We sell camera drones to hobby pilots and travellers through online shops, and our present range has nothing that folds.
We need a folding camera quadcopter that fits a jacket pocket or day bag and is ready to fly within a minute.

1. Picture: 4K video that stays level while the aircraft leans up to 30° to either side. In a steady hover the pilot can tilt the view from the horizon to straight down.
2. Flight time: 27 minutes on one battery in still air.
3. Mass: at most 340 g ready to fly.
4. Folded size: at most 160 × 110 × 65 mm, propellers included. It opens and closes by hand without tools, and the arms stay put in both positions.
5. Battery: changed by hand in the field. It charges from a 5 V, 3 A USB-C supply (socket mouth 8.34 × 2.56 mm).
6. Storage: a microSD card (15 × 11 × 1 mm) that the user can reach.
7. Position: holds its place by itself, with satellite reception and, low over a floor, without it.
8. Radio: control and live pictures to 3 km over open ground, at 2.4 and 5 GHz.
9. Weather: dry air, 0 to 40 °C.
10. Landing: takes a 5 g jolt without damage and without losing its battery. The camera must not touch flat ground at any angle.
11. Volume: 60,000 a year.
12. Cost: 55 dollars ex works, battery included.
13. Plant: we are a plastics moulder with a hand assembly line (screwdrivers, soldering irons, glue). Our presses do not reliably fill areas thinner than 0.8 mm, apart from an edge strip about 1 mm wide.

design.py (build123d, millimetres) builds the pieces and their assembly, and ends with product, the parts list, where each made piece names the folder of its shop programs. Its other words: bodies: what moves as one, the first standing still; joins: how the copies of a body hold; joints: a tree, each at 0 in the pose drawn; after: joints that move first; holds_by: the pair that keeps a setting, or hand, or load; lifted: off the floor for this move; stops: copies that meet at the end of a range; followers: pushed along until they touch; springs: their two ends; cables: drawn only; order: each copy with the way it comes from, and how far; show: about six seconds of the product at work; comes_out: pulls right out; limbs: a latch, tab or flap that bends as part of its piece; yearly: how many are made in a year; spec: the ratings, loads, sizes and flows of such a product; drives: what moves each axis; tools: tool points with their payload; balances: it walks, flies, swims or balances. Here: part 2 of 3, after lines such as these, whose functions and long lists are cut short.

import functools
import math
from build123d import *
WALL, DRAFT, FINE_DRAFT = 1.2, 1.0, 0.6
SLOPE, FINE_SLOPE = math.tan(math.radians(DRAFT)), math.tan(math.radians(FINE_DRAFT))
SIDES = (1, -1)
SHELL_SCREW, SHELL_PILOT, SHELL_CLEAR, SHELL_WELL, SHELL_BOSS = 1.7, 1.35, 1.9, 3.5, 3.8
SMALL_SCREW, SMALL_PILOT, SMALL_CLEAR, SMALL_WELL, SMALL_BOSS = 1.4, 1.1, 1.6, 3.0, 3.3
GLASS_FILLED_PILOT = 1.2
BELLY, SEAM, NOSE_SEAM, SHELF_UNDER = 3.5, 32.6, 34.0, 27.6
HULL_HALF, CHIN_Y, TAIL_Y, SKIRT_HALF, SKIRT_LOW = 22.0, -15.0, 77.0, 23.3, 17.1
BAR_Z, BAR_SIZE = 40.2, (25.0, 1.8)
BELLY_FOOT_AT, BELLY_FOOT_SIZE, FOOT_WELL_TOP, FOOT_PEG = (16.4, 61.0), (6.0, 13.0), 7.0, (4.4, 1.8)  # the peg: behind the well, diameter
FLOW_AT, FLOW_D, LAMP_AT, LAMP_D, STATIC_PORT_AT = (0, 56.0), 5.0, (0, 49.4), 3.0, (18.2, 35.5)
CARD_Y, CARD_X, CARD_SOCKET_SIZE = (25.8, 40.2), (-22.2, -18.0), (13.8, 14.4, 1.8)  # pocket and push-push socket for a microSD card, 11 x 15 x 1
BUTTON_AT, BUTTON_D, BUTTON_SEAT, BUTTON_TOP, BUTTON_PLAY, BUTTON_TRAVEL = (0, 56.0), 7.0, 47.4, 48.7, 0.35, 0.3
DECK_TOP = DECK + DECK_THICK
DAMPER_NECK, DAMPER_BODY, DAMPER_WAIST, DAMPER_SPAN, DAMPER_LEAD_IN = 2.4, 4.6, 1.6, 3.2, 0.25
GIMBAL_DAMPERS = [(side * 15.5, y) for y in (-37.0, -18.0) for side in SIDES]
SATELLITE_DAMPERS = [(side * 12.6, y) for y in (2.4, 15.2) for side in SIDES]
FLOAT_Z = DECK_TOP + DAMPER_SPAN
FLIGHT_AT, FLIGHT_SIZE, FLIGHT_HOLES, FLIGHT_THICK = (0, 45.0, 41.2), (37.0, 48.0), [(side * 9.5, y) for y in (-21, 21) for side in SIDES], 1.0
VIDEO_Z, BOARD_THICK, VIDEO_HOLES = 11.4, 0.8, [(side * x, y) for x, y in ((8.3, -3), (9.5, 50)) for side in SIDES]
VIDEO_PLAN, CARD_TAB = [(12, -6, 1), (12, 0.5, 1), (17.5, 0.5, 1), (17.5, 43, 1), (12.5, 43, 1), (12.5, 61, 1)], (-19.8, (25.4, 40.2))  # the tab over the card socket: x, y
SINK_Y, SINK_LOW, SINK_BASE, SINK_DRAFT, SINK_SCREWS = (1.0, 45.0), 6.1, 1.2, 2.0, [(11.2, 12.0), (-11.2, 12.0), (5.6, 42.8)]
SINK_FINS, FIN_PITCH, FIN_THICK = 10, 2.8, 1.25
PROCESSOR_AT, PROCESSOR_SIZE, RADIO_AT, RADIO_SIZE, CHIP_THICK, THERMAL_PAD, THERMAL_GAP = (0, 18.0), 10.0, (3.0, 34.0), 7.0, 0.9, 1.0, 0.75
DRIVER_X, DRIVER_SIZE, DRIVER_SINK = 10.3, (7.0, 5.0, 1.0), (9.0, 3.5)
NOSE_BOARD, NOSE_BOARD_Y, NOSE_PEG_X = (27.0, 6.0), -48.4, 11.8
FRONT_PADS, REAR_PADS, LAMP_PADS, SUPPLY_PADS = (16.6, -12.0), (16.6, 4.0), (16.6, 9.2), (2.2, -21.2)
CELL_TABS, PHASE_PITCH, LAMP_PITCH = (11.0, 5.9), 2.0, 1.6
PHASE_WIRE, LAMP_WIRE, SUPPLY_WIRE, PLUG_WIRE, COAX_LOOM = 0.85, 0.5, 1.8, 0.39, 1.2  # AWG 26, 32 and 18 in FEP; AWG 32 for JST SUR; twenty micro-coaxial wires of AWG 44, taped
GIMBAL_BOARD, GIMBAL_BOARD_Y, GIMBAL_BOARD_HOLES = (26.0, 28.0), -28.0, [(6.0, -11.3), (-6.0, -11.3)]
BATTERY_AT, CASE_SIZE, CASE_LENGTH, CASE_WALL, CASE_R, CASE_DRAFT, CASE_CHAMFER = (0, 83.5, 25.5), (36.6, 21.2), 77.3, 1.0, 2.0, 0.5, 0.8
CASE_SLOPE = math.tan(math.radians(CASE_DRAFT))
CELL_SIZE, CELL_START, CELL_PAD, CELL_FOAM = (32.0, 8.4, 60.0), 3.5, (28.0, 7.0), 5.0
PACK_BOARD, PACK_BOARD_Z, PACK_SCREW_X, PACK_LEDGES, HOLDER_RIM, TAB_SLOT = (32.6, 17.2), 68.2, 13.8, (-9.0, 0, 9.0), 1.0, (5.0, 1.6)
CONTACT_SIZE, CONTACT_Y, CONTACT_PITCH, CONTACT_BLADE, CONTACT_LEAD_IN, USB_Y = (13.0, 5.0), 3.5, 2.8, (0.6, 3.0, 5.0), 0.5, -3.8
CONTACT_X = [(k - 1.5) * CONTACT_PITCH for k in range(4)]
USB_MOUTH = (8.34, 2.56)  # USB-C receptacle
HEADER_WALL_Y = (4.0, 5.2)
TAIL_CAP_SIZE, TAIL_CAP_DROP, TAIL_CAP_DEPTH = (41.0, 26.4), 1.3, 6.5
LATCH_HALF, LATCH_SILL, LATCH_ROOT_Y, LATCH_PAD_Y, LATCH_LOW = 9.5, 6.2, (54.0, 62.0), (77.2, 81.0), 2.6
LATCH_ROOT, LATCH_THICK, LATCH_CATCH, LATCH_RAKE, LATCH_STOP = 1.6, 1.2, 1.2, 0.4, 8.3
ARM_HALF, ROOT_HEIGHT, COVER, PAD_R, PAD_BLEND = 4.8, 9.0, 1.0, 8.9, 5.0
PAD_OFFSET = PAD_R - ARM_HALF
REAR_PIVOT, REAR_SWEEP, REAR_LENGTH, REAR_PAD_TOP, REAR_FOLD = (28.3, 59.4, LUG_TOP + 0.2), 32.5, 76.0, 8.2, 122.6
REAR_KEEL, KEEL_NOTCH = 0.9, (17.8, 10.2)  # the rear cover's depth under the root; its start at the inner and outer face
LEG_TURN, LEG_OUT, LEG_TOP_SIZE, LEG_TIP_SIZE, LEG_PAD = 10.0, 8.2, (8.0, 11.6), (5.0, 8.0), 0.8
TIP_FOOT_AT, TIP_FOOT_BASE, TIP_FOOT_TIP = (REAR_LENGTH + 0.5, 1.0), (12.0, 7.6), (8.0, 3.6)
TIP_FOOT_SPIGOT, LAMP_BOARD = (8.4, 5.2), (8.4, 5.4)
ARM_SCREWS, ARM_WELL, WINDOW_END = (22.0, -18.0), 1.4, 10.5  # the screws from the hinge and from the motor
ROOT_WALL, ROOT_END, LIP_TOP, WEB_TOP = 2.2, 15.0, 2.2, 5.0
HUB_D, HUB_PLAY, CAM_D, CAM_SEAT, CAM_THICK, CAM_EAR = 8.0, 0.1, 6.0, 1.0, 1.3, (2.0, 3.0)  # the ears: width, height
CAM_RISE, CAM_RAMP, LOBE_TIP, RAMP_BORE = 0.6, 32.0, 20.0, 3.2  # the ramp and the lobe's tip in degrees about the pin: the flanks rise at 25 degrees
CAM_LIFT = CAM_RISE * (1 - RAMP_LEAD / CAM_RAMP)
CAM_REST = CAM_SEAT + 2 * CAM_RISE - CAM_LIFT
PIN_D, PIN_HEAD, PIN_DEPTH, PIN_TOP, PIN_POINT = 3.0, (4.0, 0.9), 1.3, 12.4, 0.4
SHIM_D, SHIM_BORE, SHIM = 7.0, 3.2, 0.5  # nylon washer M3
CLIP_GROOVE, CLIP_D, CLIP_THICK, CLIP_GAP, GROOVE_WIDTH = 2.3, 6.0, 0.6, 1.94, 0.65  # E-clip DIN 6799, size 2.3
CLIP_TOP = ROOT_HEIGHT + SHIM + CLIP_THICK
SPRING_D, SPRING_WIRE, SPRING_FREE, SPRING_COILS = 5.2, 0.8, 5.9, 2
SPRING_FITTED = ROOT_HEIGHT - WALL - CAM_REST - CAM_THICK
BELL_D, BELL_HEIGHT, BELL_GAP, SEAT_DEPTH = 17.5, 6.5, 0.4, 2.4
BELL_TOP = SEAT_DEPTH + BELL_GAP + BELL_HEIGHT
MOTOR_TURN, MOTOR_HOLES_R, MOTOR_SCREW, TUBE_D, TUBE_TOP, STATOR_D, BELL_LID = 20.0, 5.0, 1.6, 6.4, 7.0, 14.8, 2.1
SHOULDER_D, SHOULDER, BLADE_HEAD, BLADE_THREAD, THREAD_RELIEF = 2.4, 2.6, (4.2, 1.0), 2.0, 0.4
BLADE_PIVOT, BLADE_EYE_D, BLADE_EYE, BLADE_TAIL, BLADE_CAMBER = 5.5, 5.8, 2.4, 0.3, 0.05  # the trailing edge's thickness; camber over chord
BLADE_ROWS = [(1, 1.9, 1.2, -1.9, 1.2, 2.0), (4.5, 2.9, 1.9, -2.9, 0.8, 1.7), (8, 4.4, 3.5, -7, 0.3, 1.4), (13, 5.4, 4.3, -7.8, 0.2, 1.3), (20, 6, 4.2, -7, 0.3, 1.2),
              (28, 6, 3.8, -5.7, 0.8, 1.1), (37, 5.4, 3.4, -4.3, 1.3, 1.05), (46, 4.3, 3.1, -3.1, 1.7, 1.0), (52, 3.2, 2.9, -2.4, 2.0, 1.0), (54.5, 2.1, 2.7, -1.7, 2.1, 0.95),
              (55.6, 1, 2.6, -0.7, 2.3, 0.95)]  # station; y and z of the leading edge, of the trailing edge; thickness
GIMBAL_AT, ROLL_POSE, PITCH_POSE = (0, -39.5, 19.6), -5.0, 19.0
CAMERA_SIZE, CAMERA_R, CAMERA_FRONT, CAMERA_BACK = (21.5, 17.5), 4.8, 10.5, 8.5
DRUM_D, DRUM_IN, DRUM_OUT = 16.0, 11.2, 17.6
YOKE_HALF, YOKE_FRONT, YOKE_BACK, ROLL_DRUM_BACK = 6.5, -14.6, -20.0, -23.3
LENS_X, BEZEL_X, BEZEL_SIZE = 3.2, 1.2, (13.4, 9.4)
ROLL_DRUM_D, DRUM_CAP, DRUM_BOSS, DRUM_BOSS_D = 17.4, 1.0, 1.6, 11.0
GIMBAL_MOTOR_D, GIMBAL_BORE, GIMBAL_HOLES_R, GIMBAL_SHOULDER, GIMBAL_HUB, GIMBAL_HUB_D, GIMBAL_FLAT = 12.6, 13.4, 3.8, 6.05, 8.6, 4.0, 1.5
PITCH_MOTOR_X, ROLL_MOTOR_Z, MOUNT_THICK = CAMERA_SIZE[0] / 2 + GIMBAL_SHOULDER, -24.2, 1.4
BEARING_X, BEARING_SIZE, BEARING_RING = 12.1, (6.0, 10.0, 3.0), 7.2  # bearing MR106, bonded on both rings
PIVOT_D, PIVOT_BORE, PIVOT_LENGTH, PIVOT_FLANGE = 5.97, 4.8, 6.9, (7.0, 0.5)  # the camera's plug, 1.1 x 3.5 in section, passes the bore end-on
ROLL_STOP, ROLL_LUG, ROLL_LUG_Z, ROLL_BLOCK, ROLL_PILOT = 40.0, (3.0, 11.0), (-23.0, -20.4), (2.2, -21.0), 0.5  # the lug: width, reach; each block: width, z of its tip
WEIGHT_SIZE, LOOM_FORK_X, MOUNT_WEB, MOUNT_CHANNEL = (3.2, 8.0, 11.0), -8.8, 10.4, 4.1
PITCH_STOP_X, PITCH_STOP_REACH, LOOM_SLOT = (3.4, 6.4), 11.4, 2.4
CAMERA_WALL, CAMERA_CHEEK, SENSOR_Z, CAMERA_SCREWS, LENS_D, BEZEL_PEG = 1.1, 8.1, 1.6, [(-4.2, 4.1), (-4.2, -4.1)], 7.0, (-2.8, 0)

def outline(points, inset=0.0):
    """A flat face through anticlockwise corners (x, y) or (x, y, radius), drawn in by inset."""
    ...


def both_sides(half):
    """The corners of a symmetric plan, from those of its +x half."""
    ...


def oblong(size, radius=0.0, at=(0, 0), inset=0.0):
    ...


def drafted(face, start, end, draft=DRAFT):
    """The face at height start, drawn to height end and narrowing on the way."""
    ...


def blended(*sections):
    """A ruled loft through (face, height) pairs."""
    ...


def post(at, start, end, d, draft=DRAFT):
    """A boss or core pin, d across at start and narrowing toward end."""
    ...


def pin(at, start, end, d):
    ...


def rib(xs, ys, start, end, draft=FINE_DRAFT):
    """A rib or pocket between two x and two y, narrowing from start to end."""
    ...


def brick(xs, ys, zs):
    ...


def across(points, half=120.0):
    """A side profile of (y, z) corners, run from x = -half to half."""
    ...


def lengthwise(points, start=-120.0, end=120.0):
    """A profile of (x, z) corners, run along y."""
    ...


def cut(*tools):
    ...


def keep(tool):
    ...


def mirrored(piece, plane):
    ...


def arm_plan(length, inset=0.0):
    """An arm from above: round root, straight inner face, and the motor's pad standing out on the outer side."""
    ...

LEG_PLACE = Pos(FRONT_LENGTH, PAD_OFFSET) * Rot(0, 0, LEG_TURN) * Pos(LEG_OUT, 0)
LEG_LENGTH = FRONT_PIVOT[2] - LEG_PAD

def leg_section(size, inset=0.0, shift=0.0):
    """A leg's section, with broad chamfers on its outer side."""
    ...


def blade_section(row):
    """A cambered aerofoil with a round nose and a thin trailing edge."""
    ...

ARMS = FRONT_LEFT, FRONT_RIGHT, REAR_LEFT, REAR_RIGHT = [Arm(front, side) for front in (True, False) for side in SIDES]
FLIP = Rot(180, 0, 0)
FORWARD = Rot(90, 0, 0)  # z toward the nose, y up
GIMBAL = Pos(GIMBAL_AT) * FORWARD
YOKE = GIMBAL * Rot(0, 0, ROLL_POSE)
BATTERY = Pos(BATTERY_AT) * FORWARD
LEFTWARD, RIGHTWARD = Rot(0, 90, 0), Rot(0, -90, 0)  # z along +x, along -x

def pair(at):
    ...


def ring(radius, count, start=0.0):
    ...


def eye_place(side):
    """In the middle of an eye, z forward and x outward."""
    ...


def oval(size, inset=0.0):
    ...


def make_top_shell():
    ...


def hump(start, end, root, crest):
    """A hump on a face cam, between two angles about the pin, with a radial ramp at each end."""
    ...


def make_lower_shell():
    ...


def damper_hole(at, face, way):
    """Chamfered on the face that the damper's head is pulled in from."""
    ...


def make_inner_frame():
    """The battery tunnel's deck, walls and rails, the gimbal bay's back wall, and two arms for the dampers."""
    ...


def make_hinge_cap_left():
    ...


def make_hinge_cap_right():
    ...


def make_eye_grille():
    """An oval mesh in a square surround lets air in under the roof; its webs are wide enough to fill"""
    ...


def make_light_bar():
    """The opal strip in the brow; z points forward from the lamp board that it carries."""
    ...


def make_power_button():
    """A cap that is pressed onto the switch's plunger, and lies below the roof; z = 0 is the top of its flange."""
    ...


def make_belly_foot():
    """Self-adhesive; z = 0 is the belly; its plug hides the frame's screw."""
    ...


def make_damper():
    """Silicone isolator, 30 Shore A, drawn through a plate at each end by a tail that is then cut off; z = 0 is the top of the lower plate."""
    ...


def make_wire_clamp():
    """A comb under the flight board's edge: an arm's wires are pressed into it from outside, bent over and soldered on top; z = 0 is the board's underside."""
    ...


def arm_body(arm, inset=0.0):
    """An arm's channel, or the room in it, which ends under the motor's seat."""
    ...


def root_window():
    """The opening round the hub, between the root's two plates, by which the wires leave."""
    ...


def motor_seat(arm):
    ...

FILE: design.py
def arm_channel(arm):
    pad, seat = (arm.length, PAD_OFFSET), motor_seat(arm)
    with BuildPart() as channel:
        add(arm_body(arm))
        cut(arm_body(arm, WALL), pin(pad, arm.pad_top, 15, BELL_D + 1.2))
        # the root's plate and its one wall are thicker
        add([drafted(arm_plan(arm.length, WALL / 2), ROOT_HEIGHT - WALL / 2, ROOT_HEIGHT - ROOT_WALL, 0) & brick((-8, ROOT_END), (-8, 8), (0, 12)),
             rib((0, WINDOW_END + 1.5), (ARM_HALF - ROOT_WALL, ARM_HALF - WALL / 2), ROOT_HEIGHT - WALL, COVER)])
        cut(root_window(), post(pad, arm.pad_top + 0.1, arm.pad_top - SEAT_DEPTH, 2 * (PAD_R - WALL)))
        # motor: three M1.6 on a 10 circle, and a slot for its wires
        cut(*[seat * pin(at, -2, 1, MOTOR_SCREW + 0.2) for at in ring(MOTOR_HOLES_R, 3)], seat * drafted(oblong((3.6, 3.6), 1, (-5.2, 0)), 1, -1.5, 0))
        # hub: a bore for the cam with a slot for each ear, and one for the spring
        add(post((0, 0), ROOT_HEIGHT - 0.5, COVER, HUB_D + 0.15, FINE_DRAFT))
        cut(pin((0, 0), 0, CAM_REST + CAM_THICK + CAM_LIFT + HUB_PLAY, CAM_D + HUB_PLAY))
        cut(rib((-ARM_HALF, ARM_HALF), (-CAM_EAR[0] / 2 - 0.13, CAM_EAR[0] / 2 + 0.13), 0, CAM_REST + CAM_EAR[1] + CAM_LIFT))
        cut(post((0, 0), CAM_SEAT + CAM_THICK, ROOT_HEIGHT - WALL, SPRING_D + 0.35, FINE_DRAFT))
        cut(pin((0, 0), 0, 12, PIN_D + HUB_PLAY))
        # sunk screws for the cover
        add([pin(at, arm.height - 0.5, arm.height - ARM_WELL - 1, SMALL_WELL + 1.9) for at in arm.screws])
        cut(*[pin(at, 12, arm.height - ARM_WELL, SMALL_WELL) for at in arm.screws])
        cut(*[pin(at, 12, 0, SMALL_CLEAR) for at in arm.screws])
    return channel.part


def leg(inset=0.0):
    return blended((leg_section(LEG_TIP_SIZE, inset), -LEG_LENGTH), (leg_section(LEG_TOP_SIZE, inset), COVER))


def arm_cover(arm):
    """The plate that closes an arm from below: with the leg in front, with a keel and a seat for the tip foot behind."""
    boss_top = arm.height - ARM_WELL - 1
    with BuildPart() as cover:
        add(drafted(arm_plan(arm.length), COVER, 0 if arm.front else -REAR_KEEL))
        lip = drafted(arm_plan(arm.length, WALL + 0.1), COVER, WEB_TOP) - drafted(arm_plan(arm.length, WALL + 1.2), WEB_TOP, COVER)
        add(lip & brick((WINDOW_END + 2, arm.length - 5.5), (-9, 20), (0, LIP_TOP)))
        if arm.front:
            # on the side that has no wires, and round the pad, the lip is a tall web that takes the leg's knocks to the screws
            add([leg(), *[lip & brick((start, 100), (side, 20), (0, 12)) for start, side in ((ARM_SCREWS[0] - 2, 0), (arm.length - 6, -9))]])
            add([rib((x - 0.6, x + 0.6), (0, ARM_HALF - WALL - 0.6), COVER, WEB_TOP - 0.1) for x, _ in arm.screws])
            cut(leg(1), drafted(leg_section(LEG_TOP_SIZE, 0.9), WEB_TOP + 1, COVER))
        else:
            cut(drafted(outline([(-8, -8), (KEEL_NOTCH[0] + 2.5, -8), (KEEL_NOTCH[1] - 2.5, 8), (-8, 8)]), -2, 0, 0))
            cut(drafted(arm_plan(arm.length, WALL + 1.35), COVER, 0.2, 0) & brick((KEEL_NOTCH[0] + 2, 100), (-9, 20), (0, 5)))
            cut(drafted(oblong(TIP_FOOT_SPIGOT, 1.2, TIP_FOOT_AT, -0.03), -2, 3, 0))
        add([post(at, 0.1, boss_top, SMALL_BOSS + 0.1) for at in arm.screws])
        cut(pin((0, 0), -1, 2, CAM_D + HUB_PLAY), *[pin(at, boss_top, boss_top - 4.7, GLASS_FILLED_PILOT) for at in arm.screws])
    return cover.part


def make_front_arm_right():
    return arm_channel(FRONT_RIGHT)


def make_front_arm_left():
    return mirrored(make_front_arm_right(), Plane.XZ)


def make_rear_arm_left():
    return arm_channel(REAR_LEFT)


def make_rear_arm_right():
    return mirrored(make_rear_arm_left(), Plane.XZ)


def make_front_leg_right():
    return arm_cover(FRONT_RIGHT)


def make_front_leg_left():
    return mirrored(make_front_leg_right(), Plane.XZ)


def make_rear_cover_left():
    return arm_cover(REAR_LEFT)


def make_rear_cover_right():
    return mirrored(make_rear_cover_left(), Plane.XZ)


def make_leg_pad():
    """z = 0 is the leg's tip."""
    with BuildPart() as pad:
        add([drafted(LEG_PLACE.inverse() * leg_section(LEG_TIP_SIZE, 0.3), 0, -LEG_PAD, 15), drafted(LEG_PLACE.inverse() * leg_section(LEG_TIP_SIZE, 0.96), 0, 2, 0)])
    return pad.part


def make_tip_foot():
    """The smoked lens under a rear motor; z = 0 is the cover's underside."""
    depth, spigot = REAR_PIVOT[2] - REAR_KEEL, REAR_KEEL + COVER
    with BuildPart() as foot:
        add([blended((oblong(TIP_FOOT_BASE, 2), 0), (oblong(TIP_FOOT_BASE, 2, inset=0.4), -1.4), (oblong(TIP_FOOT_TIP, 0.9), -depth)), drafted(oblong(TIP_FOOT_SPIGOT, 1.2), 0, spigot, 0)])
        cut(blended((oblong(TIP_FOOT_SPIGOT, 1.2, inset=0.95), spigot), (oblong(TIP_FOOT_SPIGOT, 1.2, inset=1.05), -1.5), (oblong(TIP_FOOT_TIP, 0.9, inset=0.8), 1.2 - depth)))
    return foot.part


def make_hinge_cam():
    """Greased; its two lobes ride on the seat's ramps. Its ears slide in the hub's slots, and the cover holds it in by them until the arm is on its pin."""
    lobe = LOBE_TIP / 2 + CAM_RAMP
    with BuildPart() as cam:
        add([pin((0, 0), 0, CAM_THICK, CAM_D - HUB_PLAY), brick((-HUB_D, HUB_D), (-CAM_EAR[0] / 2, CAM_EAR[0] / 2), (0, CAM_EAR[1])) & pin((0, 0), 0, CAM_EAR[1], HUB_D)])
        cut(pin((0, 0), CAM_THICK, CAM_EAR[1], SPRING_D + 0.4))
        add([hump(turn - lobe, turn + lobe, 0, -CAM_RISE) for turn in (0, 180)])
        cut(pin((0, 0), -1, 3, RAMP_BORE))
    return cam.part


def tube(outer, bore, start, end):
    with BuildPart() as piece:
        add(pin((0, 0), start, end, outer))
        cut(pin((0, 0), start, end, bore))
    return piece.part


def make_hinge_spring():
    return tube(SPRING_D, SPRING_D - 2 * SPRING_WIRE, 0, SPRING_FITTED)


def make_hinge_shim():
    return tube(SHIM_D, SHIM_BORE, 0, SHIM)


def make_hinge_pin():
    """Its head is moulded into the lower shell, and its clip takes the spring's thrust; z = 0 is the arm's underside."""
    with BuildPart() as stud:
        add([pin((0, 0), -PIN_DEPTH, PIN_HEAD[1] - PIN_DEPTH, PIN_HEAD[0]), pin((0, 0), -PIN_DEPTH, PIN_TOP, PIN_D)])
        chamfer([stud.edges().sort_by(Axis.Z)[end] for end in (0, -1)], PIN_POINT)
        cut(pin((0, 0), CLIP_TOP - GROOVE_WIDTH, CLIP_TOP, CLIP_D) - pin((0, 0), 0, PIN_TOP, CLIP_GROOVE))
    return stud.part


def make_hinge_clip():
    with BuildPart() as clip:
        add(tube(CLIP_D, CLIP_GROOVE, 0, CLIP_THICK))
        cut(brick((0, CLIP_D), (-CLIP_GAP / 2, CLIP_GAP / 2), (0, CLIP_THICK)))
    return clip.part


def make_blade_a():
    """Turns anticlockwise; z = 0 is the top of the bell."""
    with BuildPart() as blade:
        add([Solid.make_loft([blade_section(row) for row in BLADE_ROWS]), pin((0, 0), 0, BLADE_EYE, BLADE_EYE_D)])
        cut(pin((0, 0), -1, 4, SHOULDER_D + 0.15))
    return blade.part


def make_blade_b():
    return mirrored(make_blade_a(), Plane.XZ)


def make_blade_screw():
    """Shoulder screw M1.6 with a 1.5 hexagon socket, set with thread locker; z = 0 is the shoulder's end, on the bell."""
    top = SHOULDER + BLADE_HEAD[1]
    with BuildPart() as screw:
        add([pin((0, 0), -BLADE_THREAD, 0, MOTOR_SCREW), pin((0, 0), 0, SHOULDER, SHOULDER_D), pin((0, 0), SHOULDER, top, BLADE_HEAD[0])])
        chamfer(screw.edges().sort_by(Axis.Z)[-1], 0.3)
        with BuildSketch(Plane.XY.offset(top)):
            RegularPolygon(0.75, 6, major_radius=False)
        extrude(amount=-1, mode=Mode.SUBTRACT)
    return screw.part


MOTOR_BEARINGS = (0.8, TUBE_TOP - 2.3)  # 2 x 5 x 2.3


def make_motor_base():
    with BuildPart() as base:
        with BuildSketch():
            with PolarLocations(MOTOR_HOLES_R / 2, 3):
                SlotCenterToCenter(MOTOR_HOLES_R, 3.2)
        extrude(amount=2)
        add(pin((0, 0), 0, TUBE_TOP, TUBE_D))
        cut(pin((0, 0), 0, TUBE_TOP, 5), *[pin(at, 0, 2, MOTOR_SCREW) for at in ring(MOTOR_HOLES_R, 3)])
    return base.part


def stator(bore, outer, start, end, teeth):
    """A wound stator: yoke ring, coils and pole shoes."""
    middle, height, coil = (start + end) / 2, end - start, outer * 1.55 / teeth
    with BuildPart() as wound:
        add(tube(bore + 1.6, bore, start + 0.5, end - 0.5))
        with Locations((0, 0, middle)), PolarLocations((bore + outer + 0.4) / 4, teeth):
            Box((outer - bore) / 2 - 1, coil, height)
        shoes = tube(outer, outer - 1.4, start + 0.6, end - 0.6).cut(*[Rot(0, 0, (k + 0.5) * 360 / teeth) * brick((0, outer), (-0.35, 0.35), (start, end)) for k in range(teeth)])
        add(shoes)
    return wound.part


def make_motor_windings():
    return stator(TUBE_D, STATOR_D, 2.7, 6.9, 12)


def make_motor_bearing():
    return tube(5, 2.04, 0, 2.3)


def make_motor_bell():
    """Open bell with a bridge for the blade screws, on its shaft with a clip."""
    rim, lid = BELL_TOP - BELL_HEIGHT, BELL_TOP - BELL_LID
    with BuildPart() as bell:
        add(pin((0, 0), rim, BELL_TOP, BELL_D))
        chamfer(bell.edges().sort_by(Axis.Z)[-1], 0.4)
        cut(pin((0, 0), rim, lid, BELL_D - 0.8))
        cut(pin((0, 0), lid, BELL_TOP, BELL_D - 3) - brick((-9, 9), (-2.6, 2.6), (0, 12)), *[pin(at, lid, BELL_TOP, MOTOR_SCREW) for at in ring(BLADE_PIVOT, 2)])
        cut(*[pin(at, BELL_TOP - THREAD_RELIEF, BELL_TOP, MOTOR_SCREW + 0.15) for at in ring(BLADE_PIVOT, 2)])
        add([pin((0, 0), 0.2, lid, 2), pin((0, 0), 0.35, 0.75, 3.2), pin((0, 0), TUBE_TOP + 0.05, lid, 3.2)])
    return bell.part


def make_motor_magnets():
    rim = BELL_TOP - BELL_HEIGHT
    with BuildPart() as magnets:  # fourteen poles
        add(tube(BELL_D - 0.8, STATOR_D + 0.3, rim + 0.2, rim + 3.8))
        with Locations((0, 0, rim + 2)), PolarLocations(STATOR_D / 2, 14):
            Box(1.5, 0.7, 4, mode=Mode.SUBTRACT)
    return magnets.part


# ---------------------------------------------------------------- gimbal and camera

MOUNT_FACE = GIMBAL_AT[1] - ROLL_MOTOR_Z
ROLL_MOTOR = Pos(0, 0, ROLL_MOTOR_Z) * Rot(0, 0, 90)
PITCH_MOTOR = Pos(PITCH_MOTOR_X, 0, 0) * RIGHTWARD


def d_hub(start, end, play=0.0):
    """The gimbal motor's hub, with its flat toward +x."""
    return pin((0, 0), start, end, GIMBAL_HUB_D + 2 * play) & brick((-3, GIMBAL_FLAT + play), (-3, 3), (start, end))


def mount_holes():
    slot = drafted(oblong((10, LOOM_SLOT), 0.8, (LOOM_SLOT / 2 - 5, 0)), ROLL_PILOT, -8, 0)
    return [GIMBAL * ROLL_MOTOR * hole for hole in (slot, *[pin(at, 0, -8, SMALL_CLEAR) for at in ring(GIMBAL_HOLES_R, 3)])]


def make_gimbal_mount():
    """A plate that floats on four dampers, and hangs the roll motor behind the yoke."""
    front, back, (x, fore), aft = GIMBAL_BOARD_Y - GIMBAL_BOARD[1] / 2, MOUNT_FACE + MOUNT_THICK, GIMBAL_DAMPERS[0], GIMBAL_DAMPERS[2][1]
    plan = [(9, front), (x + 3, fore - 2.8, 2), (x + 3, fore + 2.8, 2), (11, fore + 5.5), (11, aft - 5.5), (x + 3, aft - 2.8, 2), (x + 3, back + 0.4, 2)]
    bosses, axis, seat = [(u, v + GIMBAL_BOARD_Y) for u, v in GIMBAL_BOARD_HOLES], GIMBAL_AT[2], GIMBAL_MOTOR_D / 2 + 1.5
    with BuildPart() as mount:
        add(drafted(outline(both_sides(plan)), FLOAT_Z, FLOAT_Z + 1))
        tongue = across([(MOUNT_FACE - 0.25, FLOAT_Z), (MOUNT_FACE, axis + seat), (MOUNT_FACE, axis - seat), (back, axis - seat), (back, axis + seat), (back + 0.25, FLOAT_Z)], 9)
        add(tongue & lengthwise([(-8.6, FLOAT_Z), (-seat, axis - 3.3), (-3.3, axis - seat), (3.3, axis - seat), (seat, axis - 3.3), (8.6, FLOAT_Z)]))
        gusset = across([(MOUNT_FACE + 0.3, 29.5), (MOUNT_FACE - 3, 33), (MOUNT_FACE - 3.4, FLOAT_Z), (MOUNT_FACE + 0.3, FLOAT_Z)])
        # what lies under the plate tapers toward the nose: a channel for each of the board's screws, and its gusset
        add(drafted(outline(both_sides(plan)), FLOAT_Z, FLOAT_Z - 1) & across([(front, FLOAT_Z), (back + 1, FLOAT_Z - 0.3), (back + 1, FLOAT_Z)], MOUNT_WEB))
        for u, v in bosses:
            nose, top = GIMBAL_AT[1] - v + SMALL_BOSS / 2, FLOAT_Z + 0.6 - axis
            add([GIMBAL * rib((u - 1.9, u + 1.9), (top - MOUNT_CHANNEL, top), ROLL_MOTOR_Z, nose), GIMBAL * rib((u - 0.65, u + 0.65), (seat, top), ROLL_MOTOR_Z, nose) & gusset])
            cut(pin((u, v), FLOAT_Z + 1, FLOAT_Z - 2.3, SMALL_PILOT), rib((u - 0.65, u + 0.65), (v + SMALL_BOSS / 2, MOUNT_FACE - 1), FLOAT_Z + 1, FLOAT_Z - 2.3))
        # a rim that centres the roll motor, a block on each side that stops the yoke's lug, and a fork that holds the camera's loom
        add(GIMBAL * tube(GIMBAL_MOTOR_D + 2.3, GIMBAL_MOTOR_D + 0.15, ROLL_MOTOR_Z, ROLL_MOTOR_Z + ROLL_PILOT))
        for side in SIDES:
            xs, place = (side * ROLL_LUG[0] / 2, side * (ROLL_LUG[0] / 2 + ROLL_BLOCK[0])), GIMBAL * Rot(0, 0, -side * ROLL_STOP)
            add([place * brick(xs, (6, ROLL_LUG[1]), (ROLL_MOTOR_Z - MOUNT_THICK, ROLL_MOTOR_Z)), place * rib(xs, (ROLL_DRUM_D / 2 + 0.3, ROLL_LUG[1]), ROLL_MOTOR_Z, ROLL_BLOCK[1])])
            add(brick([LOOM_FORK_X + side * (COAX_LOOM / 2 + u) for u in (0, 1)], (back, back + 2.2), (FLOAT_Z, FLOAT_Z + 1)))
        cut(*mount_holes(), *[damper_hole(at, FLOAT_Z, 1) for at in GIMBAL_DAMPERS])
    return mount.part


def yoke_rooms():
    """What the slides form: the roll cup and the wire ways from behind, the motor's drum, and the bearing's drum."""
    floor = ROLL_MOTOR_Z + GIMBAL_SHOULDER
    behind = [post((0, 0), ROLL_DRUM_BACK - 1, floor, GIMBAL_BORE + 0.15, FINE_DRAFT), ROLL_MOTOR * d_hub(GIMBAL_SHOULDER - 1, YOKE_FRONT - ROLL_MOTOR_Z, 0.02)]
    for side in SIDES:
        ys = (-YOKE_HALF + WALL, YOKE_HALF - WALL)
        behind += [rib((side * (DRUM_IN + WALL), side * (DRUM_OUT - 1.4)), ys, ROLL_DRUM_BACK - 1, -5.9), rib((side * (ROLL_DRUM_D / 2 + 0.4), side * 14), ys, ROLL_DRUM_BACK - 1, YOKE_FRONT - WALL)]
    key = brick((-1.2, 1.2), (5, 9), (DRUM_OUT - 0.8, DRUM_OUT + 1))
    motor = [LEFTWARD * post((0, 0), DRUM_OUT + 1, DRUM_IN - 0.5, GIMBAL_BORE + 0.15, FINE_DRAFT), LEFTWARD * key]
    mouth, seat = BEARING_X + BEARING_SIZE[2], BEARING_SIZE[1] + 0.1
    cup, plug_way = post((0, 0), DRUM_OUT + 1, mouth, GIMBAL_BORE + 0.15, FINE_DRAFT), brick((0.6 - DRUM_D / 2, -5), (-2, 2), (mouth, DRUM_OUT + 1))
    bore = [pin((0, 0), BEARING_X, DRUM_OUT, seat), post((0, 0), mouth, mouth - 0.3, seat + 0.6, 45), pin((0, 0), DRUM_IN - 0.5, DRUM_OUT, BEARING_SIZE[1] - 1.4)]
    bearing = [RIGHTWARD * tool for tool in (cup, plug_way, *bore, key)]
    return behind, motor, bearing


def make_gimbal_yoke():
    plan = outline(both_sides([(DRUM_OUT - 0.15, YOKE_BACK, 1.5), (DRUM_OUT - 0.15, -1)]))
    gap = [(DRUM_IN + 10 * SLOPE, -10), (DRUM_IN, 0), (DRUM_IN + 10 * SLOPE, 10)]
    with BuildPart() as yoke:
        add([FORWARD * drafted(plan, 0, side * YOKE_HALF) for side in SIDES])
        add([LEFTWARD * pin((0, 0), -DRUM_OUT, DRUM_OUT, DRUM_D), pin((0, 0), ROLL_DRUM_BACK, YOKE_FRONT + 1, ROLL_DRUM_D)])
        cut(drafted(outline(both_sides(gap)), YOKE_FRONT - 1, 10, 0) & across([(-10, YOKE_FRONT - 10 * SLOPE), (0, YOKE_FRONT), (10, YOKE_FRONT - 10 * SLOPE), (10, 10), (-10, 10)]))
        add(brick(PITCH_STOP_X, (-1.5, 1.5), (YOKE_FRONT - 0.5, -PITCH_STOP_REACH)))  # meets the camera's front half before its loom winds up
        add(brick((-ROLL_LUG[0] / 2, ROLL_LUG[0] / 2), (ROLL_DRUM_D / 2 - 1, ROLL_LUG[1]), ROLL_LUG_Z))  # meets the mount's blocks
        for tools in yoke_rooms():
            for tool in tools:
                cut(tool)
    return yoke.part


def drum_cap():
    """z = 0 is the drum's end; a spigot and a key hold it there."""
    with BuildPart() as cap:
        add([post((0, 0), 0, DRUM_CAP, DRUM_D - 0.2, 30), post((0, 0), DRUM_CAP, DRUM_BOSS, DRUM_BOSS_D + 0.6, 20), pin((0, 0), 0, PITCH_MOTOR_X - DRUM_OUT, GIMBAL_BORE + 0.05)])
        add(brick((-1.1, 1.1), (5, 7.7), (-0.7, 0)))
    return cap.part


def make_motor_cap():
    with BuildPart() as cap:
        add(drum_cap())
        cut(*[pin(at, PITCH_MOTOR_X + MOUNT_THICK - DRUM_OUT, 3, 2.7) for at in ring(GIMBAL_HOLES_R, 3, 180)])
        cut(*[pin(at, -2, 3, SMALL_CLEAR) for at in ring(GIMBAL_HOLES_R, 3, 180)])
    return cap.part


def make_pivot_cap():
    with BuildPart() as cap:
        add(drum_cap())
        cut(blended((Face(Wire.make_circle(5.8)), -0.8), (Face(Wire.make_circle(5.7)), -0.4), (Face(Wire.make_circle(4.8)), 0.3)), pin((0, 0), DRUM_BOSS - 0.2, 3, 6))
        cut(drafted(oblong((1.2, 7.6)), DRUM_BOSS - 0.4, 3, 0))
    return cap.part


def make_hollow_pivot():
    """The camera's taped loom runs freely through it, and both mouths are tumbled smooth; z = 0 is the underside of its flange."""
    with BuildPart() as pivot:
        add([pin((0, 0), 0, PIVOT_FLANGE[1], PIVOT_FLANGE[0]), pin((0, 0), 0, -PIVOT_LENGTH, PIVOT_D)])
        chamfer(pivot.edges().sort_by(Axis.Z)[0], 0.3)
        cut(pin((0, 0), -10, 2, PIVOT_BORE))
    return pivot.part


def make_balance_weight():
    """Bonded in the yoke's right arm, under the camera's loom, against the weight of the pitch motor in the left; z = 0 is the yoke's back."""
    return slab(WEIGHT_SIZE[:2], WEIGHT_SIZE[2])


def make_pivot_bearing_inner():
    return tube(BEARING_RING, BEARING_SIZE[0], 0, BEARING_SIZE[2])


def make_pivot_bearing_outer():
    return tube(BEARING_SIZE[1], BEARING_RING + 0.1, 0, BEARING_SIZE[2])


def make_gimbal_stator():
    """z = 0 is its mounting face."""
    with BuildPart() as base:
        add([pin((0, 0), 0, 1.7, GIMBAL_MOTOR_D), pin((0, 0), 0, 4.7, 4.4)])
        cut(pin((0, 0), 0.4, 5, 1.56), *[pin(at, 0, 1.7, SMALL_SCREW) for at in ring(GIMBAL_HOLES_R, 3)])
    return base.part


def make_gimbal_windings():
    return stator(4.4, GIMBAL_MOTOR_D - 2.2, 2, 4.6, 9)


def make_gimbal_rotor():
    with BuildPart() as bell:
        add(pin((0, 0), 2, 5.6, GIMBAL_MOTOR_D))
        cut(pin((0, 0), 2, 4.9, GIMBAL_MOTOR_D - 1.9))
        add([pin((0, 0), 0.6, 5, 1.5), pin((0, 0), 5, GIMBAL_SHOULDER, 6), d_hub(GIMBAL_SHOULDER, GIMBAL_HUB)])
    return bell.part


def camera_half(depth, edge, inset=0.0):
    """Half of the camera's body from the pitch axis to depth, with a bevelled edge; or its room."""
    way, face = math.copysign(1, depth), lambda more: oblong(CAMERA_SIZE, CAMERA_R, inset=inset + more)
    return blended((face(0), 0), (face(0.15), depth - way * (edge + inset / 2)), (face(edge - inset / 2), depth - way * inset))


def camera_bores():
    return [PITCH_MOTOR * d_hub(GIMBAL_SHOULDER - 1, GIMBAL_HUB + 0.5, 0.02), RIGHTWARD * pin((0, 0), CAMERA_CHEEK - 0.5, 12, PIVOT_D + 0.08)]


def camera_shell(depth, edge):
    """A cup with a cheek on each side, which holds half of the motor's hub and half of the pivot."""
    with BuildPart() as shell:
        add(camera_half(depth, edge))
        cut(camera_half(depth, edge, CAMERA_WALL))
        add([rib((side * CAMERA_CHEEK, side * 12), (-half, half), depth, 0) & camera_half(depth, edge, CAMERA_WALL / 2) for side, half in zip(SIDES, (GIMBAL_HUB_D / 2 + WALL, PIVOT_D / 2 + WALL))])
        cut(*camera_bores())
    return shell.part

def make_camera_front():
    sensor = SENSOR_Z + BOARD_THICK
    with BuildPart() as shell:
        add(camera_shell(CAMERA_FRONT, 1.3))
        add([post(at, CAMERA_FRONT - 0.5, sensor, SMALL_BOSS + 0.2) for at in CAMERA_SCREWS])
        cut(pin((LENS_X, 0), 5, 12, LENS_D + 0.2), pin(BEZEL_PEG, 8, 12, 1.6), *[pin(at, sensor, sensor + 4, SMALL_PILOT) for at in CAMERA_SCREWS])
    return shell.part


def make_camera_back():
    with BuildPart() as shell:
        add(camera_shell(-CAMERA_BACK, 2))
        add([post(at, 0.5 - CAMERA_BACK, SENSOR_Z, SMALL_WELL + 2.1, FINE_DRAFT) & camera_half(-CAMERA_BACK, 2, 0.4).fuse(brick((-8, 8), (-7.4, 7.4), (-1, 3))) for at in CAMERA_SCREWS])
        cut(*[post(at, -CAMERA_BACK, SENSOR_Z - 1, SMALL_WELL + 0.15, FINE_DRAFT) for at in CAMERA_SCREWS])
        cut(*[pin(at, -1, 3, SMALL_CLEAR) for at in CAMERA_SCREWS])
    return shell.part


def make_lens_bezel():
    """z = 0 is the camera's face."""
    with BuildPart() as bezel:
        add([Pos(BEZEL_X, 0) * drafted(oval(BEZEL_SIZE), 0, 1.1, 3), pin(BEZEL_PEG, 0, -1, 1.55)])
        cut(pin((LENS_X, 0), -1, 2, LENS_D + 0.1))
    return bezel.part


def make_camera_module():
    """Sensor board with gyro, lens holder and M7 lens barrel; z is the optical axis."""
    with BuildPart() as module:
        add(drafted(oblong((14.4, 13), 2, (0.3 - LENS_X, 0)), SENSOR_Z, SENSOR_Z + BOARD_THICK, 0))
        add([drafted(oblong((8.4, 8.4), 1), SENSOR_Z + BOARD_THICK, 5.6, 0), pin((0, 0), 5, CAMERA_FRONT + 0.8, LENS_D), brick((-0.5 - LENS_X, 2.5 - LENS_X), (-3, 3), (-0.9, SENSOR_Z))])
        cut(pin((0, 0), CAMERA_FRONT - 0.6, 12, LENS_D - 2), *[pin((x - LENS_X, y), 0, 4, SMALL_CLEAR) for x, y in CAMERA_SCREWS])
    return module.part


def make_camera_lens():
    with BuildPart() as lens:
        with Locations((0, 0, CAMERA_FRONT + 0.7 - 4.5)):
            Sphere(4.5)
        keep(pin((0, 0), CAMERA_FRONT - 0.6, 12, LENS_D - 2))
    return lens.part


# ---------------------------------------------------------------- battery


def case_body(inset=0.0):
    """The tapered sleeve with its chamfered nose, or its room."""
    end, chamfer = CASE_LENGTH - inset, CASE_CHAMFER - inset / 2
    with BuildPart() as body:
        add(drafted(oblong(CASE_SIZE, CASE_R, inset=inset), 0, end, CASE_DRAFT))
        keep(drafted(oblong(CASE_SIZE, inset=inset + end * CASE_SLOPE + chamfer), end, -1, -45))
    return body.part


def case_underside(y):
    """How high the case's underside lies at that y."""
    return BATTERY_AT[2] - CASE_SIZE[1] / 2 + (BATTERY_AT[1] - y) * CASE_SLOPE


def latch_tongue(play=0.0):
    """Under the case: it locates the latch for welding."""
    return drafted(oblong((2, 2), at=(0, 0.5 - CASE_SIZE[1] / 2), inset=-play), 0, BATTERY_AT[1] - LATCH_ROOT_Y[0] + play, CASE_DRAFT)


def pack_screw_wells(grow=0.0):
    return [post(at, CASE_LENGTH + 1, PACK_BOARD_Z + BOARD_THICK + WALL - grow, SMALL_WELL + 0.2 + 2 * grow, FINE_DRAFT) for at in pair((PACK_SCREW_X, 0))]


def make_battery_case():
    """Cells, holder and board slide in as one, land on the ledges in its nose, and are screwed from outside."""
    board, root = PACK_BOARD_Z + BOARD_THICK, CASE_LENGTH - CASE_WALL / 2
    with BuildPart() as case:
        add([case_body(), latch_tongue()])
        cut(case_body(CASE_WALL))
        ledges = [*[rib((x - 0.55, x + 0.55), (side * (PACK_BOARD[1] / 2 - HOLDER_RIM - 0.1), side * 12), root, board) for side in SIDES for x in PACK_LEDGES],
                  *[rib((side * PACK_SCREW_X, side * 19), (-1.4, 1.4), root, board) for side in SIDES]]
        add([*[ledge & case_body(CASE_WALL / 2) for ledge in ledges], *[post(at, root, board, SMALL_WELL + 2.1, FINE_DRAFT) for at in pair((PACK_SCREW_X, 0))]])
        cut(drafted(oblong(CONTACT_SIZE, at=(0, CONTACT_Y), inset=-0.1), board, 80, 0), Pos(0, USB_Y) * drafted(oval(USB_MOUTH, -0.45), board, 80, 0), *pack_screw_wells())
        cut(*[pin(at, board, CASE_LENGTH, SMALL_CLEAR) for at in pair((PACK_SCREW_X, 0))])
    return case.part


def make_cell_holder():
    """A tray between cells and board: the tabs pass its slots, and its rim takes the cells' weight in a crash to the case's ledges; z = 0 is the cells' end."""
    top = PACK_BOARD_Z - CELL_START - CELL_SIZE[2]
    with BuildPart() as holder:
        add(drafted(oblong(PACK_BOARD, 1.5, inset=-0.2), 0, top, FINE_DRAFT))
        cut(drafted(oblong(PACK_BOARD, 1.5, inset=HOLDER_RIM - 0.15), top, WALL, FINE_DRAFT))
        add([post(at, WALL, top, SMALL_BOSS + 0.5, FINE_DRAFT) for at in pair((PACK_SCREW_X, 0))])
        cut(*[pin(at, top, top - 3.7, SMALL_PILOT) for at in pair((PACK_SCREW_X, 0))],
            *[drafted(oblong(TAB_SLOT, 0.7, (x, side * y)), 0, WALL, 0) for x, y in pair(CELL_TABS) for side in SIDES])
    return holder.part


def tail_cap_body(inset=0.0):
    face = lambda more: oblong(TAIL_CAP_SIZE, 5, (0, -TAIL_CAP_DROP), inset + more)
    return blended((face(0), TAIL_CAP_DEPTH), (face(0.15), 1 + inset / 3), (face(1.1 - inset * 0.8), inset - WALL))


def make_battery_cap():
    """The tail: welded over the case's mouth, with ribs for a finger."""
    with BuildPart() as cap:
        add(tail_cap_body())
        cut(tail_cap_body(WALL) + case_body(-0.1))
        add(drafted(oblong(CASE_SIZE, CASE_R, inset=CASE_WALL + 0.08), 0, 2, 0) - drafted(oblong(CASE_SIZE, CASE_R, inset=CASE_WALL + 1.15), 0, 2, 0))
        add([drafted(oblong((22, 1.4), 0.6, (0, y)), -WALL, -WALL - 0.6, 10) for y in (-7, -4, -1)])
    return cap.part


def latch_lines():
    """The latch from the side, root first: its upper and its lower edge."""
    (start, end), (pad, tip), hook, tongue = LATCH_ROOT_Y, LATCH_PAD_Y, TAIL_Y - WALL - 1, LATCH_SILL + 0.1
    upper = [(start, case_underside(start)), (end, case_underside(end)), (hook - 3.8, tongue + LATCH_THICK), (tip - 1.3, tongue + LATCH_THICK), (tip - 1.1, LATCH_STOP), (tip, LATCH_STOP)]
    lower = [(start, case_underside(start) - LATCH_ROOT), (end, case_underside(end) - LATCH_ROOT), (hook - 4.3, tongue),
             (hook - LATCH_RAKE - 0.6, LATCH_SILL - LATCH_CATCH), (hook - LATCH_RAKE, LATCH_SILL - LATCH_CATCH), (hook, tongue),
             (pad, tongue), (pad + 0.3, LATCH_LOW), (tip - 0.6, LATCH_LOW), (tip, tongue)]
    return upper, lower


def make_battery_latch():
    """A sprung tongue, welded under the case: its hook catches behind the tail's sill, its pad shows under the tail, and its tip stops on the cap."""
    upper, lower = latch_lines()
    with BuildPart() as latch:
        add(across(lower + upper[::-1], LATCH_HALF + 1))
        keep(drafted(oblong((2 * LATCH_HALF, 60), at=(0, 70)), 16, 0, FINE_DRAFT))
        cut(rib((-LATCH_HALF + 1.4, LATCH_HALF - 1.4), (LATCH_PAD_Y[0] + 1.2, LATCH_PAD_Y[1] - 1.4), 9, LATCH_LOW + 1.1), BATTERY * latch_tongue(0.05))
    return latch.part


def make_cell():
    with BuildPart() as cell:
        add(drafted(oblong(CELL_SIZE[:2], 2), 0, CELL_SIZE[2], 0))
    return cell.part


def make_cell_pad():
    """Foam behind the cells, squeezed by 30 per cent: it presses them onto their holder, and leaves them free to swell."""
    with BuildPart() as pad:
        add(drafted(oblong(CELL_PAD, 1), 0, CELL_FOAM, 0))
    return pad.part


def contact_blades(start):
    return [brick((x - CONTACT_BLADE[0] / 2, x + CONTACT_BLADE[0] / 2), (CONTACT_Y - CONTACT_BLADE[1] / 2, CONTACT_Y + CONTACT_BLADE[1] / 2), (CASE_LENGTH - CONTACT_BLADE[2] - start, CASE_LENGTH + 0.2))
            for x in CONTACT_X]


def make_battery_socket():
    with BuildPart() as socket:
        add(drafted(oblong(CONTACT_SIZE, at=(0, CONTACT_Y)), PACK_BOARD_Z + BOARD_THICK, CASE_LENGTH, 0))
        cut(*contact_blades(0.5))
        cut(*[drafted(oblong(CONTACT_BLADE[:2], at=(x, CONTACT_Y), inset=-CONTACT_LEAD_IN), CASE_LENGTH, CASE_LENGTH - CONTACT_LEAD_IN, 45) for x in CONTACT_X])
    return socket.part


def make_battery_header():
    """Four blades in a grooved block, which is pushed up into the frame's cross wall."""
    rear, front = (BATTERY_AT[1] - y for y in reversed(HEADER_WALL_Y))
    with BuildPart() as header:
        add(drafted(oblong(CONTACT_SIZE, at=(0, CONTACT_Y)), rear - 0.2, front + 0.2, 0))
        add([drafted(oblong((CONTACT_SIZE[0] + 2.4, CONTACT_SIZE[1]), at=(0, CONTACT_Y)), *span, 0) for span in ((CASE_LENGTH + 0.15, rear - 0.05), (front + 0.05, front + 1.2))])
        add(contact_blades(0))
    return header.part


def make_usb_socket():
    with BuildPart() as socket:
        add(Pos(0, USB_Y) * drafted(oval(USB_MOUTH, -0.3), PACK_BOARD_Z + BOARD_THICK, CASE_LENGTH - 0.2, 0))
        cut(Pos(0, USB_Y) * drafted(oval(USB_MOUTH), CASE_LENGTH - 6.4, CASE_LENGTH, 0))
        add(brick((-3.35, 3.35), (USB_Y - 0.35, USB_Y + 0.35), (CASE_LENGTH - 6.5, CASE_LENGTH - 1.7)))
    return socket.part


# ---------------------------------------------------------------- boards, modules and screws

SWITCH_BODY, SWITCH_HEIGHT, PLUNGER_D = 2.6, 5.0, 2.4
VIDEO_TOP = VIDEO_Z + BOARD_THICK
DRIVER_PLACES = [Pos(FLIGHT_AT) * Pos(side * DRIVER_X, y, FLIGHT_THICK) for _, y in (FRONT_PADS, REAR_PADS) for side in SIDES]


def bare_board(face, thickness, holes=(), d=SMALL_CLEAR):
    with BuildPart() as board:
        extrude(face, thickness, dir=(0, 0, 1))
        for at in holes:
            cut(pin(at, 0, thickness, d))
    return board.part


def make_flight_board():
    return bare_board(oblong(FLIGHT_SIZE, 2), FLIGHT_THICK, FLIGHT_HOLES)


def make_video_board():
    """It lies with its processor, radio, card socket and sensors toward the belly."""
    plan, (x, (start, end)), edge = both_sides(VIDEO_PLAN), CARD_TAB, -VIDEO_PLAN[2][0]
    plan[-3:-3] = [(edge, end), (x, end, 0.7), (x, start, 0.7), (edge, start)]
    return bare_board(outline(plan), BOARD_THICK, VIDEO_HOLES + SINK_SCREWS, MOTOR_SCREW + 0.1)


def make_gimbal_board():
    return bare_board(oblong(GIMBAL_BOARD, 2), BOARD_THICK, GIMBAL_BOARD_HOLES)


def make_battery_board():
    return bare_board(oblong(PACK_BOARD, 1.5), BOARD_THICK, pair((PACK_SCREW_X, 0)))


def make_nose_lamp_board():
    return bare_board(oblong((NOSE_BOARD[0] + 1, NOSE_BOARD[1]), 1), BOARD_THICK, pair((NOSE_PEG_X, 0)), 1.4)


def make_arm_lamp_board():
    return bare_board(oblong(LAMP_BOARD, 1), BOARD_THICK)


def make_heat_sink():
    """Die-cast: a plate under processor and radio, cut away for the card socket, with fins toward the vents; z = 0 is the board."""
    face, low, half = -CHIP_THICK - THERMAL_GAP, SINK_LOW - VIDEO_Z, (SINK_FINS - 1) * FIN_PITCH / 2 + FIN_THICK / 2
    step_x, step_y, root = -1.5 * FIN_PITCH - FIN_THICK / 2, CARD_Y[0] - 0.4, face - SINK_BASE
    with BuildPart() as sink:
        add(drafted(outline([(-half, SINK_Y[0]), (half, SINK_Y[0]), (half, SINK_Y[1]), (step_x, SINK_Y[1]), (step_x, step_y), (-half, step_y)]), root, face, SINK_DRAFT))
        for x in [(k - (SINK_FINS - 1) / 2) * FIN_PITCH for k in range(SINK_FINS)]:
            add(rib((x - FIN_THICK / 2, x + FIN_THICK / 2), (SINK_Y[0], SINK_Y[1] if x > step_x else step_y), root, low, SINK_DRAFT))
        add([post(at, root, end, MOTOR_SCREW + 2.3, SINK_DRAFT) for at in SINK_SCREWS for end in (0, low)])
        cut(*[pin(at, 0, low, MOTOR_SCREW) for at in SINK_SCREWS])
    return sink.part


def slab(size, thickness):
    with BuildPart() as piece:
        Box(*size, thickness, align=(Align.CENTER, Align.CENTER, Align.MIN))
    return piece.part


def make_image_processor():
    return slab((PROCESSOR_SIZE, PROCESSOR_SIZE), CHIP_THICK)


def make_thermal_pad():
    return slab((PROCESSOR_SIZE, PROCESSOR_SIZE), THERMAL_PAD)


def make_radio_chip():
    return slab((RADIO_SIZE, RADIO_SIZE), CHIP_THICK)


def make_radio_pad():
    return slab((RADIO_SIZE, RADIO_SIZE), THERMAL_PAD)


def make_rotor_driver():
    return slab(DRIVER_SIZE[:2], DRIVER_SIZE[2])


def make_driver_sink():
    """Five fins, along the way of the air."""
    size, height = DRIVER_SINK
    with BuildPart() as sink:
        add(slab((size, size), height))
        with Locations((0, 0, 0.9)), GridLocations(2.1, 1, 4, 1):
            Box(1.5, size, height, align=(Align.CENTER, Align.CENTER, Align.MIN), mode=Mode.SUBTRACT)
    return sink.part


def make_leg_antenna():
    return slab((26, 3.8), 0.6)


def make_switch_body():
    with BuildPart() as body:
        add(slab((4.5, 4.5), SWITCH_BODY))
        cut(pin((0, 0), SWITCH_BODY - 1 - BUTTON_TRAVEL, SWITCH_BODY, PLUNGER_D + 0.1))
    return body.part


def make_switch_plunger():
    with BuildPart() as plunger:
        add(pin((0, 0), SWITCH_BODY - 1, SWITCH_HEIGHT, PLUNGER_D))
    return plunger.part


def make_flow_camera():
    """z = 0 is the board."""
    with BuildPart() as module:
        add([slab((7, 7), 3.6), pin((0, 0), 3, VIDEO_Z - BELLY, FLOW_D)])
        cut(post((0, 0), VIDEO_Z - BELLY, VIDEO_Z - BELLY - 0.6, 3.6, 50))
    return module.part


def make_belly_lamp():
    """A white LED on its spacer; z = 0 is the board."""
    with BuildPart() as lamp:
        add([pin((0, 0), 0, 3.4, LAMP_D + 0.8), pin((0, 0), 3, VIDEO_Z - BELLY - 0.2, LAMP_D)])
        fillet(lamp.edges().sort_by(Axis.Z)[-1], 1.3)
    return lamp.part


def make_satellite_module():
    """The receiver on a board with four damper holes; z = 0 is its underside."""
    (x, fore), aft = SATELLITE_DAMPERS[0], SATELLITE_DAMPERS[2][1]
    with BuildPart() as module:
        add(drafted(outline(both_sides([(x + 2.6, fore - 3.6, 2), (x + 2.6, aft + 3.6, 2)])), 0, 1, 0))
        add(brick((3, 9.5), (fore + 2, aft), (-1.6, 0)))
        cut(*[pin(at, -1, 2, DAMPER_NECK) for at in SATELLITE_DAMPERS])
    return module.part


def make_satellite_patch():
    middle = (0, (SATELLITE_DAMPERS[0][1] + SATELLITE_DAMPERS[2][1]) / 2)
    with BuildPart() as patch:
        add([drafted(oblong((18, 18), 1.5, middle), 1, 5, 0), drafted(oblong((14.5, 14.5), at=middle), 5, 5.05, 0), post((middle[0], middle[1] - 1.5), 5, 5.5, 2.2, 40)])
    return patch.part


def pan_screw(d, length, head, height, point=0.0):
    with BuildPart() as screw:
        add(pin((0, 0), 0, height, head))
        chamfer(screw.edges().sort_by(Axis.Z)[-1], height * 0.35)
        add(pin((0, 0), 0, point - length, d))
        if point:
            add(post((0, 0), point - length, -length, d, math.degrees(math.atan((d - 0.3) / 2 / point))))
        with Locations((0, 0, height)), PolarLocations(0, 2, angular_range=180):
            Box(head * 0.55, head * 0.14, height * 1.1, mode=Mode.SUBTRACT)
    return screw.part


def make_shell_screw():
    return pan_screw(SHELL_SCREW, 6, 3.2, 1.4, 1.35)


def make_small_screw():
    return pan_screw(SMALL_SCREW, 4, 2.7, 1.15, 1.1)


def make_long_small_screw():
    return pan_screw(SMALL_SCREW, 5, 2.7, 1.15, 1.1)


def make_motor_screw():
    return pan_screw(MOTOR_SCREW, 3, 3.2, 1.3)


def make_sink_screw():
    return pan_screw(MOTOR_SCREW, 4, 3.2, 1.3)


def make_gimbal_screw():
    return pan_screw(SMALL_SCREW, 3, 2.5, 0.7)


# ---------------------------------------------------------------- assembly

NOSE_BOARD_PLACE = Pos(0, NOSE_BOARD_Y, BAR_Z) * FORWARD
SWITCH_PLACE = Pos(*BUTTON_AT, FLIGHT_AT[2] + FLIGHT_THICK)
WEIGHT_PLACE = YOKE * Pos(WEIGHT_SIZE[0] / 2 + 1.46 - DRUM_OUT, WEIGHT_SIZE[1] / 2 + WALL + 0.2 - YOKE_HALF, YOKE_BACK) * Rot(0, FINE_DRAFT, 0)  # against the arm's outer wall
CAP_PLACES = [YOKE * way * Pos(0, 0, DRUM_OUT) for way in (LEFTWARD, RIGHTWARD)]
LEG_LEAN = math.degrees(math.atan((LEG_TOP_SIZE[0] - LEG_TIP_SIZE[0]) / 2 / (LEG_LENGTH + COVER)))


def leg_place(arm):
    return arm.place * Pos(arm.length, arm.hand * PAD_OFFSET) * Rot(0, 0, arm.hand * LEG_TURN) * Pos(LEG_OUT, 0)


def tip_place(arm):
    return arm.place * Pos(TIP_FOOT_AT[0], arm.hand * TIP_FOOT_AT[1])


def antenna_place(arm):
    """Against the inside of the leg's outer wall."""
    return leg_place(arm) * Pos(LEG_TIP_SIZE[0] / 2 - 1, 0, -LEG_LENGTH) * Rot(0, LEG_LEAN, 0) * Pos(0, 0, 17) * RIGHTWARD


if __name__ == "__main__":
    blade_a, blade_b, blade_screw, damper, cell = make_blade_a(), make_blade_b(), make_blade_screw(), make_damper(), make_cell()
    shell_screw, small_screw, long_screw, motor_screw, gimbal_screw = make_shell_screw(), make_small_screw(), make_long_small_screw(), make_motor_screw(), make_gimbal_screw()
    base, windings, bearing, bell, magnets = make_motor_base(), make_motor_windings(), make_motor_bearing(), make_motor_bell(), make_motor_magnets()
    gimbal_stator, gimbal_windings, gimbal_rotor = make_gimbal_stator(), make_gimbal_windings(), make_gimbal_rotor()
    assembly = Compound(children=[
        Location() * make_lower_shell(),  # Lower shell-1
        Location() * make_top_shell(),  # Top shell-1
        Location() * make_inner_frame(),  # Inner frame-1
        Location() * make_hinge_cap_left(),  # Hinge cap left-1
        Location() * make_hinge_cap_right(),  # Hinge cap right-1
        *[eye_place(side) * make_eye_grille() for side in SIDES],  # Eye grille
        NOSE_BOARD_PLACE * make_light_bar(),  # Light bar-1
        NOSE_BOARD_PLACE * Pos(0, 0, -BOARD_THICK) * make_nose_lamp_board(),  # Nose lamp board-1
        Pos(*BUTTON_AT, BUTTON_SEAT) * make_power_button(),  # Power button-1
        *[Pos(*at, BELLY) * make_belly_foot() for at in pair(BELLY_FOOT_AT)],  # Belly foot
        Pos(FLIGHT_AT) * make_flight_board(),  # Flight board-1
        *[Pos(FLIGHT_AT) * Pos(0, y) * Rot(0, 0, 90 - side * 90) * make_wire_clamp() for _, y in (FRONT_PADS, REAR_PADS) for side in SIDES],  # Wire clamp
        *[place * make_rotor_driver() for place in DRIVER_PLACES],  # Rotor driver
        *[place * Pos(0, 0, DRIVER_SIZE[2]) * make_driver_sink() for place in DRIVER_PLACES],  # Driver sink
        SWITCH_PLACE * make_switch_body(),  # Power switch-1
        SWITCH_PLACE * make_switch_plunger(),  # Switch plunger-1
        Pos(0, 0, FLOAT_Z) * make_satellite_module(),  # Satellite module-1
        Pos(0, 0, FLOAT_Z) * make_satellite_patch(),  # Satellite patch-1
        *[Pos(*at, DECK_TOP) * damper for at in GIMBAL_DAMPERS + SATELLITE_DAMPERS],  # Damper
        Pos(0, 0, VIDEO_Z) * make_video_board(),  # Video board-1
        Pos(*PROCESSOR_AT, VIDEO_Z) * FLIP * make_image_processor(),  # Image processor-1
        Pos(*PROCESSOR_AT, VIDEO_Z - CHIP_THICK) * FLIP * make_thermal_pad(),  # Thermal pad-1
        Pos(*RADIO_AT, VIDEO_Z) * FLIP * make_radio_chip(),  # Radio chip-1
        Pos(*RADIO_AT, VIDEO_Z - CHIP_THICK) * FLIP * make_radio_pad(),  # Radio pad-1
        Pos(0, 0, VIDEO_Z) * make_heat_sink(),  # Heat sink-1
        Pos(*FLOW_AT, VIDEO_Z) * FLIP * make_flow_camera(),  # Flow camera-1
        Pos(*LAMP_AT, VIDEO_Z) * FLIP * make_belly_lamp(),  # Belly lamp-1
        BATTERY * make_battery_header(),  # Battery header-1
        FRONT_LEFT.place * make_front_arm_left(),  # Front arm left-1
        FRONT_RIGHT.place * make_front_arm_right(),  # Front arm right-1
        REAR_LEFT.place * make_rear_arm_left(),  # Rear arm left-1
        REAR_RIGHT.place * make_rear_arm_right(),  # Rear arm right-1
        FRONT_LEFT.place * make_front_leg_left(),  # Front leg left-1
        FRONT_RIGHT.place * make_front_leg_right(),  # Front leg right-1
        REAR_LEFT.place * make_rear_cover_left(),  # Rear cover left-1
        REAR_RIGHT.place * make_rear_cover_right(),  # Rear cover right-1
        *[leg_place(arm) * Pos(0, 0, -LEG_LENGTH) * make_leg_pad() for arm in ARMS[:2]],  # Leg pad
        *[antenna_place(arm) * make_leg_antenna() for arm in ARMS[:2]],  # Leg antenna
        *[tip_place(arm) * Pos(0, 0, -REAR_KEEL) * make_tip_foot() for arm in ARMS[2:]],  # Tip foot
        *[tip_place(arm) * Pos(0, 0, COVER + BOARD_THICK) * FLIP * make_arm_lamp_board() for arm in ARMS[2:]],  # Arm lamp board
        *[arm.place * make_hinge_pin() for arm in ARMS],  # Hinge pin
        *[arm.place * Pos(0, 0, CAM_REST) * make_hinge_cam() for arm in ARMS],  # Hinge cam
        *[arm.place * Pos(0, 0, CAM_REST + CAM_THICK) * make_hinge_spring() for arm in ARMS],  # Hinge spring
        *[arm.place * Pos(0, 0, ROOT_HEIGHT) * make_hinge_shim() for arm in ARMS],  # Hinge shim
        *[arm.place * Pos(0, 0, ROOT_HEIGHT + SHIM) * Rot(0, 0, 180) * make_hinge_clip() for arm in ARMS],  # Hinge clip
        *[arm.motor * base for arm in ARMS],  # Motor base
        *[arm.motor * windings for arm in ARMS],  # Motor windings
        *[arm.motor * Pos(0, 0, z) * bearing for arm in ARMS for z in MOTOR_BEARINGS],  # Motor bearing
        *[arm.rotor * bell for arm in ARMS],  # Motor bell
        *[arm.rotor * magnets for arm in ARMS],  # Motor magnets
